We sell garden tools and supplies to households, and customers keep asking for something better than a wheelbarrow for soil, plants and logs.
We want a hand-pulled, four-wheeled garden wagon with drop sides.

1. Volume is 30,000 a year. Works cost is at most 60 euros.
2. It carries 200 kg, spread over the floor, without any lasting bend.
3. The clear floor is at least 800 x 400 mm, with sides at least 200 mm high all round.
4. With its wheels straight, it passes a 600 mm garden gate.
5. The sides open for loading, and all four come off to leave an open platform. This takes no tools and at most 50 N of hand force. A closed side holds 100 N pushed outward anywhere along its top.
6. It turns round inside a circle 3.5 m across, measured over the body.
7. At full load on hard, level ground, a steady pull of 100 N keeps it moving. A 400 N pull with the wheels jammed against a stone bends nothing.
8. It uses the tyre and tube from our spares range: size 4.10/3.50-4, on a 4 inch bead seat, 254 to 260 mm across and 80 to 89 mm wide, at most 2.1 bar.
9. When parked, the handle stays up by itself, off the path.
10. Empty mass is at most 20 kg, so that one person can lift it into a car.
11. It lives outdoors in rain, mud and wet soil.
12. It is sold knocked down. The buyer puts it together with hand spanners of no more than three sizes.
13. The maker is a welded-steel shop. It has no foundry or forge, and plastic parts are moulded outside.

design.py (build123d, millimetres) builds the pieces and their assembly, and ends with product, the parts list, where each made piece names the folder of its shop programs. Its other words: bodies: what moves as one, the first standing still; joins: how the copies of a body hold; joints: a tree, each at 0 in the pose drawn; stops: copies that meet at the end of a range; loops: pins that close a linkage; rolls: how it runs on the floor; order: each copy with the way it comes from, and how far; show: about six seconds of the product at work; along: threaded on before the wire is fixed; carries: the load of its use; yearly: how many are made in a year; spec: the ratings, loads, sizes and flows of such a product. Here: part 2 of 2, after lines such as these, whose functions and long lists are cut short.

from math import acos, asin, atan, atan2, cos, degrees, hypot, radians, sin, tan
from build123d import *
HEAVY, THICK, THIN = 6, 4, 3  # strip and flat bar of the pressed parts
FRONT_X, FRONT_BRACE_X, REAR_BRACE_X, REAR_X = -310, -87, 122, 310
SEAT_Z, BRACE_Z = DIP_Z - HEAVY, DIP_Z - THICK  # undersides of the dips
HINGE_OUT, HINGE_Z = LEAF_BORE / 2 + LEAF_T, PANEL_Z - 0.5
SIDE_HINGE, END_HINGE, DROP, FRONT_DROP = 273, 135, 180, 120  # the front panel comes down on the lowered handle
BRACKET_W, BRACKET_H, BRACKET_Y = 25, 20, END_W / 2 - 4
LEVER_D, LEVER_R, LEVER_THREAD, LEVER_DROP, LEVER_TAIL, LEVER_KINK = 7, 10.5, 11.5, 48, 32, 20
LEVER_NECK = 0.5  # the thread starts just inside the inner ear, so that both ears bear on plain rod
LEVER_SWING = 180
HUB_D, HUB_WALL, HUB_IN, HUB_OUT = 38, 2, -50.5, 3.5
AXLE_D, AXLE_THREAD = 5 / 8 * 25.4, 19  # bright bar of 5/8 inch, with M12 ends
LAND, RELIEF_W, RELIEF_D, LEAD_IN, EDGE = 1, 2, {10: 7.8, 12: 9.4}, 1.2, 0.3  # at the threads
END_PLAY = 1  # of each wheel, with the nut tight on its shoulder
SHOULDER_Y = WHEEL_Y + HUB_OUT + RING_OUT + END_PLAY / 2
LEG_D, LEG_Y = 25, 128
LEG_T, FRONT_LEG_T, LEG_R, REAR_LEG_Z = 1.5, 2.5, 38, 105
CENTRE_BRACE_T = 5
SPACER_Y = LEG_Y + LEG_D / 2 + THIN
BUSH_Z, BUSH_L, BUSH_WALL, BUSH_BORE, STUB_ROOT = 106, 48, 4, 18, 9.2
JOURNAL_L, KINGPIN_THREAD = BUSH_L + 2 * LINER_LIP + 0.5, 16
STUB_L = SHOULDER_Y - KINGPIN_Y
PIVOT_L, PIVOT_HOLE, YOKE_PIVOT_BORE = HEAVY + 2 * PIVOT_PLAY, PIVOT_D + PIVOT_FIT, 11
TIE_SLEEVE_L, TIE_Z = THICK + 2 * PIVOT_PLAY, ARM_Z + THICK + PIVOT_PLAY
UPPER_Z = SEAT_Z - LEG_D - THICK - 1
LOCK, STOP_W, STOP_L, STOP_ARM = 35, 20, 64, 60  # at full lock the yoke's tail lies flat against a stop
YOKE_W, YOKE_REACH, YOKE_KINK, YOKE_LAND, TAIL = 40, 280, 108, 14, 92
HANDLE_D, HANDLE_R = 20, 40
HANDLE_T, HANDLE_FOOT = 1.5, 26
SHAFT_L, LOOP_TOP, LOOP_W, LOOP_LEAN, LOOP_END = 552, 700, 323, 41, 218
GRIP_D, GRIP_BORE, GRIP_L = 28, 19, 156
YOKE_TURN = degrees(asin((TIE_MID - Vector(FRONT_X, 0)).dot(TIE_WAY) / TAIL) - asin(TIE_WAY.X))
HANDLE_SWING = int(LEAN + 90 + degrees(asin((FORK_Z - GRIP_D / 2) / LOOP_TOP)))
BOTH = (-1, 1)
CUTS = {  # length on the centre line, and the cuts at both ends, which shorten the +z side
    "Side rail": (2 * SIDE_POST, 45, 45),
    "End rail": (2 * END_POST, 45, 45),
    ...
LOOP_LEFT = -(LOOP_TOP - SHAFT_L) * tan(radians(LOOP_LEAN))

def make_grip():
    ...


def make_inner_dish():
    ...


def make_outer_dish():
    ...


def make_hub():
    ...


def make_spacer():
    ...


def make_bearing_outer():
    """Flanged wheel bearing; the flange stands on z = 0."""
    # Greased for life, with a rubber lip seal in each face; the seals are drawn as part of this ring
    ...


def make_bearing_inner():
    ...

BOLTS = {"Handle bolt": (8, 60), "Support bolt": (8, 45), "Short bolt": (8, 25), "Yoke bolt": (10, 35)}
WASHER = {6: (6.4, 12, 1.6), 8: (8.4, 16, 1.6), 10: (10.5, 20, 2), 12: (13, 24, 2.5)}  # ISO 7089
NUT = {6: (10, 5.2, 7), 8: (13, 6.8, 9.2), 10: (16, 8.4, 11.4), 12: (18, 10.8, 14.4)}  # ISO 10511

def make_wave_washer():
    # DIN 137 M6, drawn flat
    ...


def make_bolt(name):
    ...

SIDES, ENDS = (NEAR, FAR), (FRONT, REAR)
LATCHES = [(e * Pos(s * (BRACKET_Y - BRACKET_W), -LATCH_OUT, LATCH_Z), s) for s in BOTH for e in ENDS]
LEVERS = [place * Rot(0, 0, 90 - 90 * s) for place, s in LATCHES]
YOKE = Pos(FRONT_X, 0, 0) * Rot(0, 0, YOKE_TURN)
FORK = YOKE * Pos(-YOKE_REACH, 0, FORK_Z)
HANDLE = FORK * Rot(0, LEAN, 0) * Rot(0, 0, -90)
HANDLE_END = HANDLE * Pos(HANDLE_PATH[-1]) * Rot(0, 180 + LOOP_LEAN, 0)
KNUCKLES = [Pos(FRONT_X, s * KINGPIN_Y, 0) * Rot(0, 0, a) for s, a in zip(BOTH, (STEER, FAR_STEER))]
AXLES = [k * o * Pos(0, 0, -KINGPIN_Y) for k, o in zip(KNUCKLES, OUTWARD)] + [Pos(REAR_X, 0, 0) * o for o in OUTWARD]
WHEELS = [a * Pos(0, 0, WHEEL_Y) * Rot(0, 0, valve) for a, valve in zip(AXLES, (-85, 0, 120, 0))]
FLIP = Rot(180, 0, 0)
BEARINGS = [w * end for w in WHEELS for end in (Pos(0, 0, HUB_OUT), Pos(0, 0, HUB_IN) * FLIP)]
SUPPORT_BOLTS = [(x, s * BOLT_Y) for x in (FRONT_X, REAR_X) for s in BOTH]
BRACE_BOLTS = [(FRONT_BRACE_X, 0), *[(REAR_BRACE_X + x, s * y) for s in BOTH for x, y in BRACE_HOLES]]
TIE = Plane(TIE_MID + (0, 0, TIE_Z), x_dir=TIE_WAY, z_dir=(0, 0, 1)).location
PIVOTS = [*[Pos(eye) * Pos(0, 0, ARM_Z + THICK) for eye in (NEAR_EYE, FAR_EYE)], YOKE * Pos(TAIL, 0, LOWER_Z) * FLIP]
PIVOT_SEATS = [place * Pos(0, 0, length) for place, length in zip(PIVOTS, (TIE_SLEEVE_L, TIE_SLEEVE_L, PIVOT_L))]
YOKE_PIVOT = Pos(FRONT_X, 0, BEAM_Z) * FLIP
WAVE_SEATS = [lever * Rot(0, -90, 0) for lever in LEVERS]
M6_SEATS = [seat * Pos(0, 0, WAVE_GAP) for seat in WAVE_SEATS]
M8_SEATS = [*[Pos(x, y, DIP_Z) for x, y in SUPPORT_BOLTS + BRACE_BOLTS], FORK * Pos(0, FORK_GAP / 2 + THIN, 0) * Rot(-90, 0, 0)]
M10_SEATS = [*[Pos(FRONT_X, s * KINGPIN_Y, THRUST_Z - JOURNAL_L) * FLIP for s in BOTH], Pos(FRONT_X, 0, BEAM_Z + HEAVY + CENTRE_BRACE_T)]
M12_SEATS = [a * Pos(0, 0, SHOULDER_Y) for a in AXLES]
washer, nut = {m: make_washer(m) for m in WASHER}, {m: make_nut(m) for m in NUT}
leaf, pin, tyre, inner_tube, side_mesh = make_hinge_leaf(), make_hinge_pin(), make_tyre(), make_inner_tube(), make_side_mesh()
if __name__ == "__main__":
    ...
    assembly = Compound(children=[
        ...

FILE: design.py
        HANDLE * Pos(LOOP_LEFT + (LOOP_W - GRIP_L) / 2, 0, LOOP_TOP) * Rot(0, 90, 0) * make_grip(),  # Grip-1
        *[w * make_outer_dish() for w in WHEELS],  # Outer dish
        *[w * FLIP * make_inner_dish() for w in WHEELS],  # Inner dish
        *[w * Pos(0, 0, HUB_IN) * make_hub() for w in WHEELS],  # Hub
        *[w * tyre for w in WHEELS],  # Tyre

        *[w * inner_tube for w in WHEELS],  # Inner tube
        *[place * make_bearing_outer() for place in BEARINGS],  # Bearing outer ring
        *[place * make_bearing_inner() for place in BEARINGS],  # Bearing inner ring
        *[a * Pos(0, 0, SPACER_Y + END_PLAY / 4) * make_spacer() for a in AXLES],  # Spacer
        *[Pos(x, y, SEAT_Z - LEG_D) * FLIP * make_bolt("Support bolt") for x, y in SUPPORT_BOLTS],  # Support bolt
        *[Pos(x, y, BRACE_Z - t) * FLIP * make_bolt("Short bolt") for (x, y), t in zip(BRACE_BOLTS, [CENTRE_BRACE_T] + 4 * [THIN])],  # Short bolt
        *[seat * Pos(0, 0, WASHER[8][2]) * make_bolt("Short bolt") for seat in PIVOT_SEATS],  # Short bolt
        *[seat * make_wave_washer() for seat in WAVE_SEATS],  # Wave washer
        *[seat * washer[6] for seat in M6_SEATS],  # Washer M6
        *[seat * washer[8] for seat in M8_SEATS + PIVOT_SEATS],  # Washer M8
        *[seat * washer[10] for seat in (*M10_SEATS, YOKE_PIVOT * Pos(0, 0, PIVOT_L), Pos(FRONT_X, 0, UPPER_Z) * FLIP)],  # Washer M10
        *[seat * washer[12] for seat in M12_SEATS],  # Washer M12
        *[seat * Pos(0, 0, WASHER[6][2]) * nut[6] for seat in M6_SEATS],  # Nut M6
        *[seat * Pos(0, 0, WASHER[8][2]) * nut[8] for seat in M8_SEATS],  # Nut M8
        *[place * Pos(0, 0, -t) * FLIP * nut[8] for place, t in zip(PIVOTS, (THICK, THICK, HEAVY))],  # Nut M8
        *[seat * Pos(0, 0, WASHER[10][2]) * nut[10] for seat in M10_SEATS],  # Nut M10
        *[seat * Pos(0, 0, WASHER[12][2]) * nut[12] for seat in M12_SEATS],  # Nut M12
    ])


# ---- Product ----
GREEN, BLACK, YELLOW, ZINC = "#1d4a3a paint", "black paint", "#f2cf0c paint", "zinc steel"
S235, S355, DC01 = "mild steel S235", "structural steel S355", "steel DC01"


def c(name, *numbers):
    """Names of copies."""
    return [f"{name}-{n}" for n in numbers or (1,)]


def made(material, finish, *names, **more):
    return {name: {"folder": name.lower().replace(" ", "_"), "material": material, "finish": finish, **more} for name in names}


def thread(d, pitch, start, end):
    return {"male": True, "d": d, "pitch": pitch, "from": list(start), "to": list(end)}


def at(place, *point):
    return list((place * Pos(*point)).position)


def way(place, *direction):
    return list(Vector(at(place, *direction)) - place.position)


def welds(these, those):
    return [[a, b, "weld"] for a in these for b in those]


def pairs(these, those, how="weld"):
    return [[a, b, how] for a, b in zip(these, those)]


def put(copies, direction, travel=40, **more):
    return {"put": copies, "from": list(direction), "travel": travel, **more}


def copies_of(steps):
    return [name for step in steps for name in step["put"]]


UP, DOWN = (0, 0, 1), (0, 0, -1)
bodies, joins, joints, stops, order = {"frame": []}, [], [], [], []

# The bed is MIG welded in a jig, and the mesh is tack welded on. All mesh is bought bare, and powder coated with its frame
long_rails, short_rails, straps = c("Long bed rail", 1, 2), c("Short bed rail", 1, 2), c("Cross strap", 1, 2) + c("Brace strap") + c("Rear brace strap")
joins += welds(long_rails, short_rails + straps) + welds(c("Floor mesh"), long_rails + short_rails + straps)
order += [{"put": long_rails[:1]}, put(short_rails, UP), put(long_rails[1:], UP), put(straps, DOWN), put(c("Floor mesh"), UP)]
for k, (edge, rail) in enumerate(zip(SIDES + ENDS, long_rails + short_rails)):
    joins += welds([rail], c("Hinge leaf", 2 * k + 1, 2 * k + 2))
    order += [put(c("Hinge leaf", 2 * k + 1, 2 * k + 2), way(edge, 0, -1, 0))]

# Rear axle: MIG welded on the legs' inner sides, so that the braces lie flat outside
joins += welds(c("Rear support"), c("Rear axle") + c("Bolt sleeve", 3, 4)) + [[plug, "Rear support-1", "press"] for plug in c("Leg plug", 1, 2)]
order += [{"group": "rear axle", "steps": [{"put": c("Rear support")}, put(c("Bolt sleeve", 3, 4), UP), put(c("Rear axle"), (0, 1, 0), 400), put(c("Leg plug", 1, 2), DOWN),
                                           put(c("Left brace"), (0, -1, 0), 160), put(c("Right brace"), (0, 1, 0), 160)]},
          put(["@rear axle"], DOWN)]

# Front support, knuckles and yoke are MIG welded: the yoke's stud from above, a stub axle all round, then its arm from above.
# Bores, kingpins and axle journals are masked from the powder. The liners carry the wheels' load on the kingpins' shoulders
joins += welds(c("Front support"), c("Bolt sleeve", 1, 2) + c("Beam") + c("Yoke stud") + c("Kingpin", 1, 2)) + welds(c("Beam"), c("Lock stop", 1, 2))
joins += welds(c("Fork"), c("Upper yoke strip") + c("Lower yoke strip"))
steering = [{"put": c("Front support")}, put(c("Bolt sleeve", 1, 2), UP), put(c("Yoke stud"), UP, 60), put(c("Kingpin", 1, 2), DOWN),
            put(c("Beam"), DOWN, 90), put(c("Lock stop", 1, 2), DOWN)]
for n, side in ((1, "near"), (2, "far")):
    liners = c("Bush liner", 2 * n - 1, 2 * n)
    joins += welds(c("Kingpin bush", n), c("Stub axle", n) + c("Steering arm", n)) + [[f"Kingpin bush-{n}", liner, "press"] for liner in liners]
    steps = [{"put": c("Kingpin bush", n)}, put(c("Stub axle", n), way(AXLES[n - 1], 0, 0, 1)), put(c("Steering arm", n), UP), put(liners[:1], UP), put(liners[1:], DOWN)]
    bodies[f"{side} knuckle"] = copies_of(steps) + c("Tie sleeve", n) + c("Short bolt", n + 5) + c("Washer M8", n + 10) + c("Nut M8", n + 10)
    joints += [{"name": f"{side} kingpin", "type": "hinge", "on": "frame", "moves": f"{side} knuckle", "at": at(KNUCKLES[n - 1], 0, 0, BUSH_Z + BUSH_L / 2), "axis": UP}]
    order += [{"group": f"{side} knuckle", "steps": steps}]
    steering += [put([f"@{side} knuckle"], DOWN, 80), put(c("Washer M10", n), DOWN, 20), put(c("Nut M10", n), DOWN, 20)]
steering += [{"put": ["@yoke"], "path": [[0, 0, -20], way(YOKE, -130, 0, 0)]}, put(c("Washer M10", 5), DOWN, 20),
             {"put": c("Split pin"), "in_place": "opened"},  # pushed straight through the stud, then spread
             put(c("Tie bar"), (1, 0, 0), 60)]
for n, (place, pivot) in enumerate(zip(PIVOTS, c("Tie sleeve", 1, 2) + c("Pivot sleeve")), 1):
    steering += [*[put(copy, way(place, 0, 0, 1), 30) for copy in ([pivot], c("Washer M8", n + 10), c("Short bolt", n + 5))], put(c("Nut M8", n + 10), way(place, 0, 0, -1), 15)]
steering += [put(c("Centre brace"), (1, 0, 0)), *[put(copy, DOWN) for copy in (c("Yoke sleeve"), c("Washer M10", 4), c("Yoke bolt"))],
             *[{"put": c(name, 3), "path": [[0, 0, 20], [0, -40, 0], [80, 0, 0]]} for name in ("Washer M10", "Nut M10")]]
order += [{"group": "yoke", "steps": [{"put": c("Fork")}, put(c("Upper yoke strip") + c("Lower yoke strip"), way(YOKE, 1, 0, 0))]},
          {"group": "steering", "steps": steering}, put(["@steering"], DOWN)]
bodies["yoke"] = c("Fork") + c("Upper yoke strip") + c("Lower yoke strip") + c("Handle sleeve") + c("Handle bolt")
bodies["yoke"] += c("Pivot sleeve") + c("Short bolt", 8) + c("Washer M8", 10, 13) + c("Nut M8", 10, 13)
bodies["tie bar"] = c("Tie bar")

joints += [{"name": "steer", "type": "hinge", "on": "frame", "moves": "yoke", "at": at(YOKE, 0, 0, UPPER_Z), "axis": UP,
            "range": [-LOCK - YOKE_TURN, LOCK - YOKE_TURN], "after": {"handle": 75}},
           {"name": "tie", "type": "hinge", "on": "near knuckle", "moves": "tie bar", "at": at(PIVOTS[0], 0, 0, THICK / 2), "axis": UP}]
loops = [{"between": ["tie bar", "far knuckle"], "at": at(PIVOTS[1], 0, 0, THICK / 2), "axis": UP},
         {"between": ["tie bar", "yoke"], "type": "slot", "at": at(YOKE, TAIL, 0, TIE_Z + THICK / 2), "axis": UP, "along": way(TIE, 0, 1, 0)}]
stops += [{"joint": "steer", "at": s * LOCK - YOKE_TURN, "between": ["Lower yoke strip-1", stop]} for s, stop in zip(BOTH, c("Lock stop", 1, 2))]

# Washers and lock nuts slide into the straps' dips from the side, and the bolts come from below: nothing has to pass the floor mesh
order += [put(c(name, *range(1, 10)), (1, 0, 0)) for name in ("Washer M8", "Nut M8")]
order += [{"put": c("Support bolt", 1, 2, 3, 4), "path": [[0, 0, -48], [100, 0, 0]]}, put(c("Short bolt", 1, 2, 3, 4, 5), DOWN, 30)]

# Wheels: both dishes are MIG welded to the hub, and to each other all round the well, where the seam is dressed smooth.
# The bearings are pressed in up to their flanges, and the axle nut keeps them in
WHEEL_NAMES = ("near front", "far front", "near rear", "far rear")
for n, (name, place, on) in enumerate(zip(WHEEL_NAMES, WHEELS, ("near knuckle", "far knuckle", "frame", "frame")), 1):
    out, inward, rings = way(place, 0, 0, 1), way(place, 0, 0, -1), (2 * n - 1, 2 * n)
    joins += welds(c("Hub", n), c("Inner dish", n) + c("Outer dish", n)) + welds(c("Inner dish", n), c("Outer dish", n))
    joins += [[f"Hub-{n}", ring, "press"] for ring in c("Bearing outer ring", *rings)]
    bodies[f"{name} wheel"] = [f"{piece}-{n}" for piece in ("Hub", "Inner dish", "Outer dish", "Tyre", "Inner tube")] + c("Bearing outer ring", *rings)
    bodies[on] += c("Bearing inner ring", *rings) + c("Spacer", n) + c("Washer M12", n) + c("Nut M12", n)  # rings and spacer are a slip fit with end play
    joints += [{"name": name, "type": "hinge", "on": on, "moves": f"{name} wheel", "at": at(place, 0, 0, HUB_IN / 2), "axis": out}]
    order += [{"group": name, "steps": [{"put": c("Hub", n)}, put(c("Inner dish", n), out), put(c("Outer dish", n), out),
                                        *[put(c("Bearing outer ring", k) + c("Bearing inner ring", k), side) for k, side in zip(rings, (out, inward))],
                                        put(c("Inner tube", n), out, 90), put(c("Tyre", n), out, 90)]},  # levered over the rim's flange, then inflated
              put(c("Spacer", n), out, 90), put([f"@{name}"], out, 90), put(c("Washer M12", n), out), put(c("Nut M12", n), out)]

# Panels: MIG welded in jigs
LEVER_NAMES = c("Left lever", 1, 2) + c("Right lever", 1, 2)
LATCH_NAMES = ("far front latch", "near rear latch", "near front latch", "far rear latch")
PANELS = {  # number of its edge, bottom rail, top rails, inner tubes, meshes, keepers or brackets
    "near": (0, c("Side rail", 1), c("Side rail", 2), c("Upright", 1, 2), c("Side mesh", 1), c("Left keeper", 1) + c("Right keeper", 1)),
    "far": (1, c("Side rail", 3), c("Side rail", 4), c("Upright", 3, 4), c("Side mesh", 2), c("Left keeper", 2) + c("Right keeper", 2)),
    "front": (2, c("End rail", 1), c("Bay rail", 1, 2), c("Notch post", 1, 2), c("Bay mesh", 1, 2), c("Latch bracket", 1, 3)),
    "rear": (3, c("End rail", 2), c("End rail", 3), c("Upright", 5), c("Rear mesh"), c("Latch bracket", 2, 4)),
}
panel_steps = {}
for name, (k, bottom, tops, inner, meshes, lugs) in PANELS.items():
    edge, two = (SIDES + ENDS)[k], (2 * k + 1, 2 * k + 2)
    posts, leaves, out, inward = c("Post", *two), c("Hinge leaf", *[n + 8 for n in two]), way(edge, 0, -1, 0), way(edge, 0, 1, 0)
    joins += welds(bottom, posts + inner + meshes + leaves) + pairs(posts, lugs)
    joins += pairs(c("Hinge pin", *two), c("Hinge leaf", *two), "snap")  # it grips the bed's barrel, and its catch lies behind the panel's
    steps = panel_steps[name] = [{"put": bottom}, put(posts + inner, UP), put(tops, UP)]
    if name == "front":
        joins += pairs(tops, posts) + pairs(tops, inner) + pairs(meshes, tops) + pairs(meshes, posts) + pairs(meshes, inner)
        joins += welds(c("Sill"), inner) + welds(c("Notch mesh"), bottom + c("Sill") + inner)
        steps += [put(c("Sill"), out), put(c("Notch mesh"), inward)]
    else:
        joins += welds(tops + meshes, posts + inner) + welds(tops, meshes)
    steps += [put(meshes, inward), put(leaves + lugs, out)]
    if edge in ENDS:
        feet = c("Panel foot", *[n - 4 for n in two])
        joins += welds(bottom, feet) + pairs((tops[0], tops[-1]), lugs)
        steps += [put(feet, DOWN)]
        stops += [{"joint": name, "at": 0, "between": [feet[0], short_rails[k - 2]]}]
    bodies[f"{name} panel"] = copies_of(steps)
    first = {"near": 90, "far": 90} if k > 1 else {latch: LEVER_SWING for latch in LATCH_NAMES if name in latch}
    joints += [{"name": name, "type": "hinge", "on": "frame", "moves": f"{name} panel", "at": at(edge, 0, -HINGE_OUT, HINGE_Z), "axis": way(edge, 1, 0, 0),
                "range": [0, FRONT_DROP if name == "front" else DROP], "holds_by": "hand", "after": {**first, "handle": 120} if name == "front" else first}]

# Latches: a lever hangs outside its keeper, and frees it when it is turned up to its stop. Its cam is TIG welded flush from the
# keeper's side, before plating. The lock nut half flattens the wave washer, so the lever stays as set
for n, (name, lever, post, place, (_, s)) in enumerate(zip(LATCH_NAMES, LEVER_NAMES, c("Post", 5, 7, 6, 8), LEVERS, LATCHES), 1):
    end = name.split()[1]
    joins += [[f"Lever cam-{n}", lever, "weld"], [f"Lever tip-{n}", lever, "press"]]
    bodies[name] = [lever, *[f"{piece}-{n}" for piece in ("Lever cam", "Lever tip", "Wave washer", "Washer M6", "Nut M6")]]
    stops += [{"joint": name, "at": LEVER_SWING, "between": [f"Lever cam-{n}", post]}]
    joints += [{"name": name, "type": "hinge", "on": f"{end} panel", "moves": name, "at": at(place, BRACKET_W / 2, 0, 0), "axis": way(place, -s, 0, 0),
                "range": [0, LEVER_SWING], "holds_by": [f"Wave washer-{n}", f"Latch bracket-{n}"]}]
    order += [{"group": name, "steps": [{"put": [lever]}, put(c("Lever cam", n), way(place, -1, 0, 0), 50), put(c("Lever tip", n), way(place * Rot(s * LEVER_KINK, 0, 0), 0, 0, -1), 25)]}]
    panel_steps[end] += [put([f"@{name}"], way(place, 1, 0, 0), 70), *[put(c(piece, n), way(place, -1, 0, 0), 15) for piece in ("Wave washer", "Washer M6", "Nut M6")]]

# The sides are pinned to the bed first; the ends follow from above, and their levers drop into the keepers' slots
for k, (edge, (name, steps)) in enumerate(zip(SIDES + ENDS, panel_steps.items())):
    order += [{"group": name, "steps": steps}, {"put": [f"@{name}"], "path": [[0, 0, 32], way(edge, 0, -4, 0), [0, 0, 210]]}]
    order += [put(c("Hinge pin", n), way(edge, s, 0, 0), 90) for n, s in zip((2 * k + 1, 2 * k + 2), BOTH)]

# Handle: it swings on its sleeve, from the sill down to the floor
joins += [["Grip-1", "Handle-1", "press"], ["Handle plug-1", "Handle-1", "press"]]
bodies["handle"] = c("Handle") + c("Coupling") + c("Grip") + c("Handle plug")
joints += [{"name": "handle", "type": "hinge", "on": "yoke", "moves": "handle", "at": at(FORK, 0, 0, 0), "axis": way(FORK, 0, -1, 0), "range": [0, HANDLE_SWING], "holds_by": "hand"}]
stops += [{"joint": "handle", "at": 0, "between": ["Handle-1", "Sill-1"]}]
order += [{"group": "handle", "steps": [{"put": c("Handle")}, {"put": c("Grip"), "along": "Handle-1"},
                                        put(c("Handle plug"), way(HANDLE_END, 0, 0, 1), 20), put(c("Coupling"), way(HANDLE, 0, 0, -1), 60),
                                        put(c("Handle sleeve"), way(FORK, 0, 1, 0), 50)]},
          put(["@handle"], way(FORK, -1, 0, 0), 80), put(c("Handle bolt"), way(FORK, 0, -1, 0), 70),
          put(c("Washer M8", 10), way(FORK, 0, 1, 0), 20), put(c("Nut M8", 10), way(FORK, 0, 1, 0), 20)]

product = {
    "name": "Steel mesh garden wagon with drop sides",
    "yearly": 30000,
    "pieces": {
        **made(S355, GREEN, "Long bed rail", "Short bed rail", "Cross strap", "Brace strap", "Rear brace strap"),
        **made(S235, GREEN, *CUTS, "Latch bracket", "Left keeper", "Right keeper"),
        **made(DC01, GREEN, "Hinge leaf"),
        **made("spring steel", ZINC, "Hinge pin", flexible=True),
        **made(S235, ZINC, "Left lever", "Right lever", threads=[thread(6, 1, (LEVER_NECK - LEVER_THREAD, 0, 0), (LEVER_NECK, 0, 0))]),
        **made(S235, ZINC, "Lever cam"),
        **made(S355, ZINC, "Tie sleeve", "Pivot sleeve", "Yoke sleeve", "Handle sleeve"),
        **made(S235, BLACK, "Rear support", "Front support", "Bolt sleeve", "Lock stop", "Kingpin bush", "Yoke stud", "Steering arm", "Tie bar"),
        **made(S355, BLACK, "Left brace", "Right brace", "Centre brace", "Beam", "Upper yoke strip", "Lower yoke strip", "Fork", "Handle"),
        **made(S355, BLACK, "Rear axle", threads=[thread(12, 1.75, (0, 0, s * (SHOULDER_Y + LAND)), (0, 0, s * (SHOULDER_Y + AXLE_THREAD))) for s in BOTH]),
        **made(S355, BLACK, "Stub axle", threads=[thread(12, 1.75, (0, 0, STUB_L + LAND), (0, 0, STUB_L + AXLE_THREAD))]),
        **made(S355, BLACK, "Kingpin", threads=[thread(10, 1.5, (0, 0, JOURNAL_L + LAND), (0, 0, JOURNAL_L + KINGPIN_THREAD))]),
        **made(DC01, YELLOW, "Outer dish", "Inner dish"),
        **made(S235, YELLOW, "Hub"),
        **made("PA6-GF30", "black plastic", "Coupling"),
        **made("PP", "black plastic", "Spacer"),
        **made("TPE", "black plastic", "Lever tip"),
        **made("foam", "#2b2826 rubber", "Grip"),
        "Floor mesh": {"bought": "expanded steel sheet 47 x 28 x 2, sheared to size", "material": S355, "finish": GREEN},
        **{name: {"bought": "expanded steel sheet 40 x 31 x 1, sheared to size", "material": DC01, "finish": GREEN} for name in ("Side mesh", "Rear mesh", "Bay mesh", "Notch mesh")},
        "Tyre": {"bought": "pneumatic tyre 4.10/3.50-4, 2 ply, 2.1 bar, 159 kg", "material": "rubber NR", "finish": "black rubber", "grams": 700},
        "Inner tube": {"bought": "inner tube 4.10/3.50-4 with Schrader valve TR13", "material": "rubber", "finish": "black rubber", "grams": 130},
        **{name: {"bought": "flanged ball bearing 16 x 35 x 11 2RS", "material": "bearing steel 100Cr6", "finish": ZINC, "grams": 20} for name in ("Bearing outer ring", "Bearing inner ring")},
        "Bush liner": {"bought": "flanged plain bearing 16 x 18 x 12", "material": "acetal (POM)", "finish": "black plastic"},
        **{name: {"bought": f"ISO4017 M{m}x{length}", "finish": "zinc flake"} for name, (m, length) in BOLTS.items()},
        "Split pin": {"bought": "split pin ISO 1234 3.2 x 20", "material": S235, "finish": ZINC},
        "Wave washer": {"bought": "DIN137 M6", "finish": ZINC},
        **{name: {"bought": f"ribbed plug for round tube {d} x {wall}", "material": "LDPE", "finish": "black plastic"}
           for name, d, wall in (("Leg plug", LEG_D, LEG_T), ("Handle plug", HANDLE_D, HANDLE_T))},
        **{f"Washer M{m}": {"bought": f"ISO7089 M{m}", "finish": ZINC} for m in WASHER},
        **{f"Nut M{m}": {"bought": f"ISO10511 M{m}", "finish": ZINC} for m in NUT},
    },
    "bodies": bodies, "joins": joins, "joints": joints, "stops": stops, "loops": loops, "order": order,
    "rolls": {"along": [-1, 0, 0], "wheels": [[name, f"Tyre-{n}"] for n, name in enumerate(WHEEL_NAMES, 1)]},
    "carries": [{"on": c("Floor mesh"), "newtons": 1960}],
    "show": [{"move": {"handle": 75}, "seconds": 1}, {"move": {"steer": -42}, "seconds": 0.8}, {"move": {"steer": -YOKE_TURN}, "seconds": 0.6},
             {"move": {"roll": 400}, "seconds": 1.4}, {"move": dict.fromkeys(LATCH_NAMES, LEVER_SWING), "seconds": 0.8},
             {"move": {"near": 175, "far": 175}, "seconds": 1.2}, {"move": {"rear": 175}, "seconds": 0.8}],
    "spec": {"size": [None, 513, None], "grams": 22000},
}
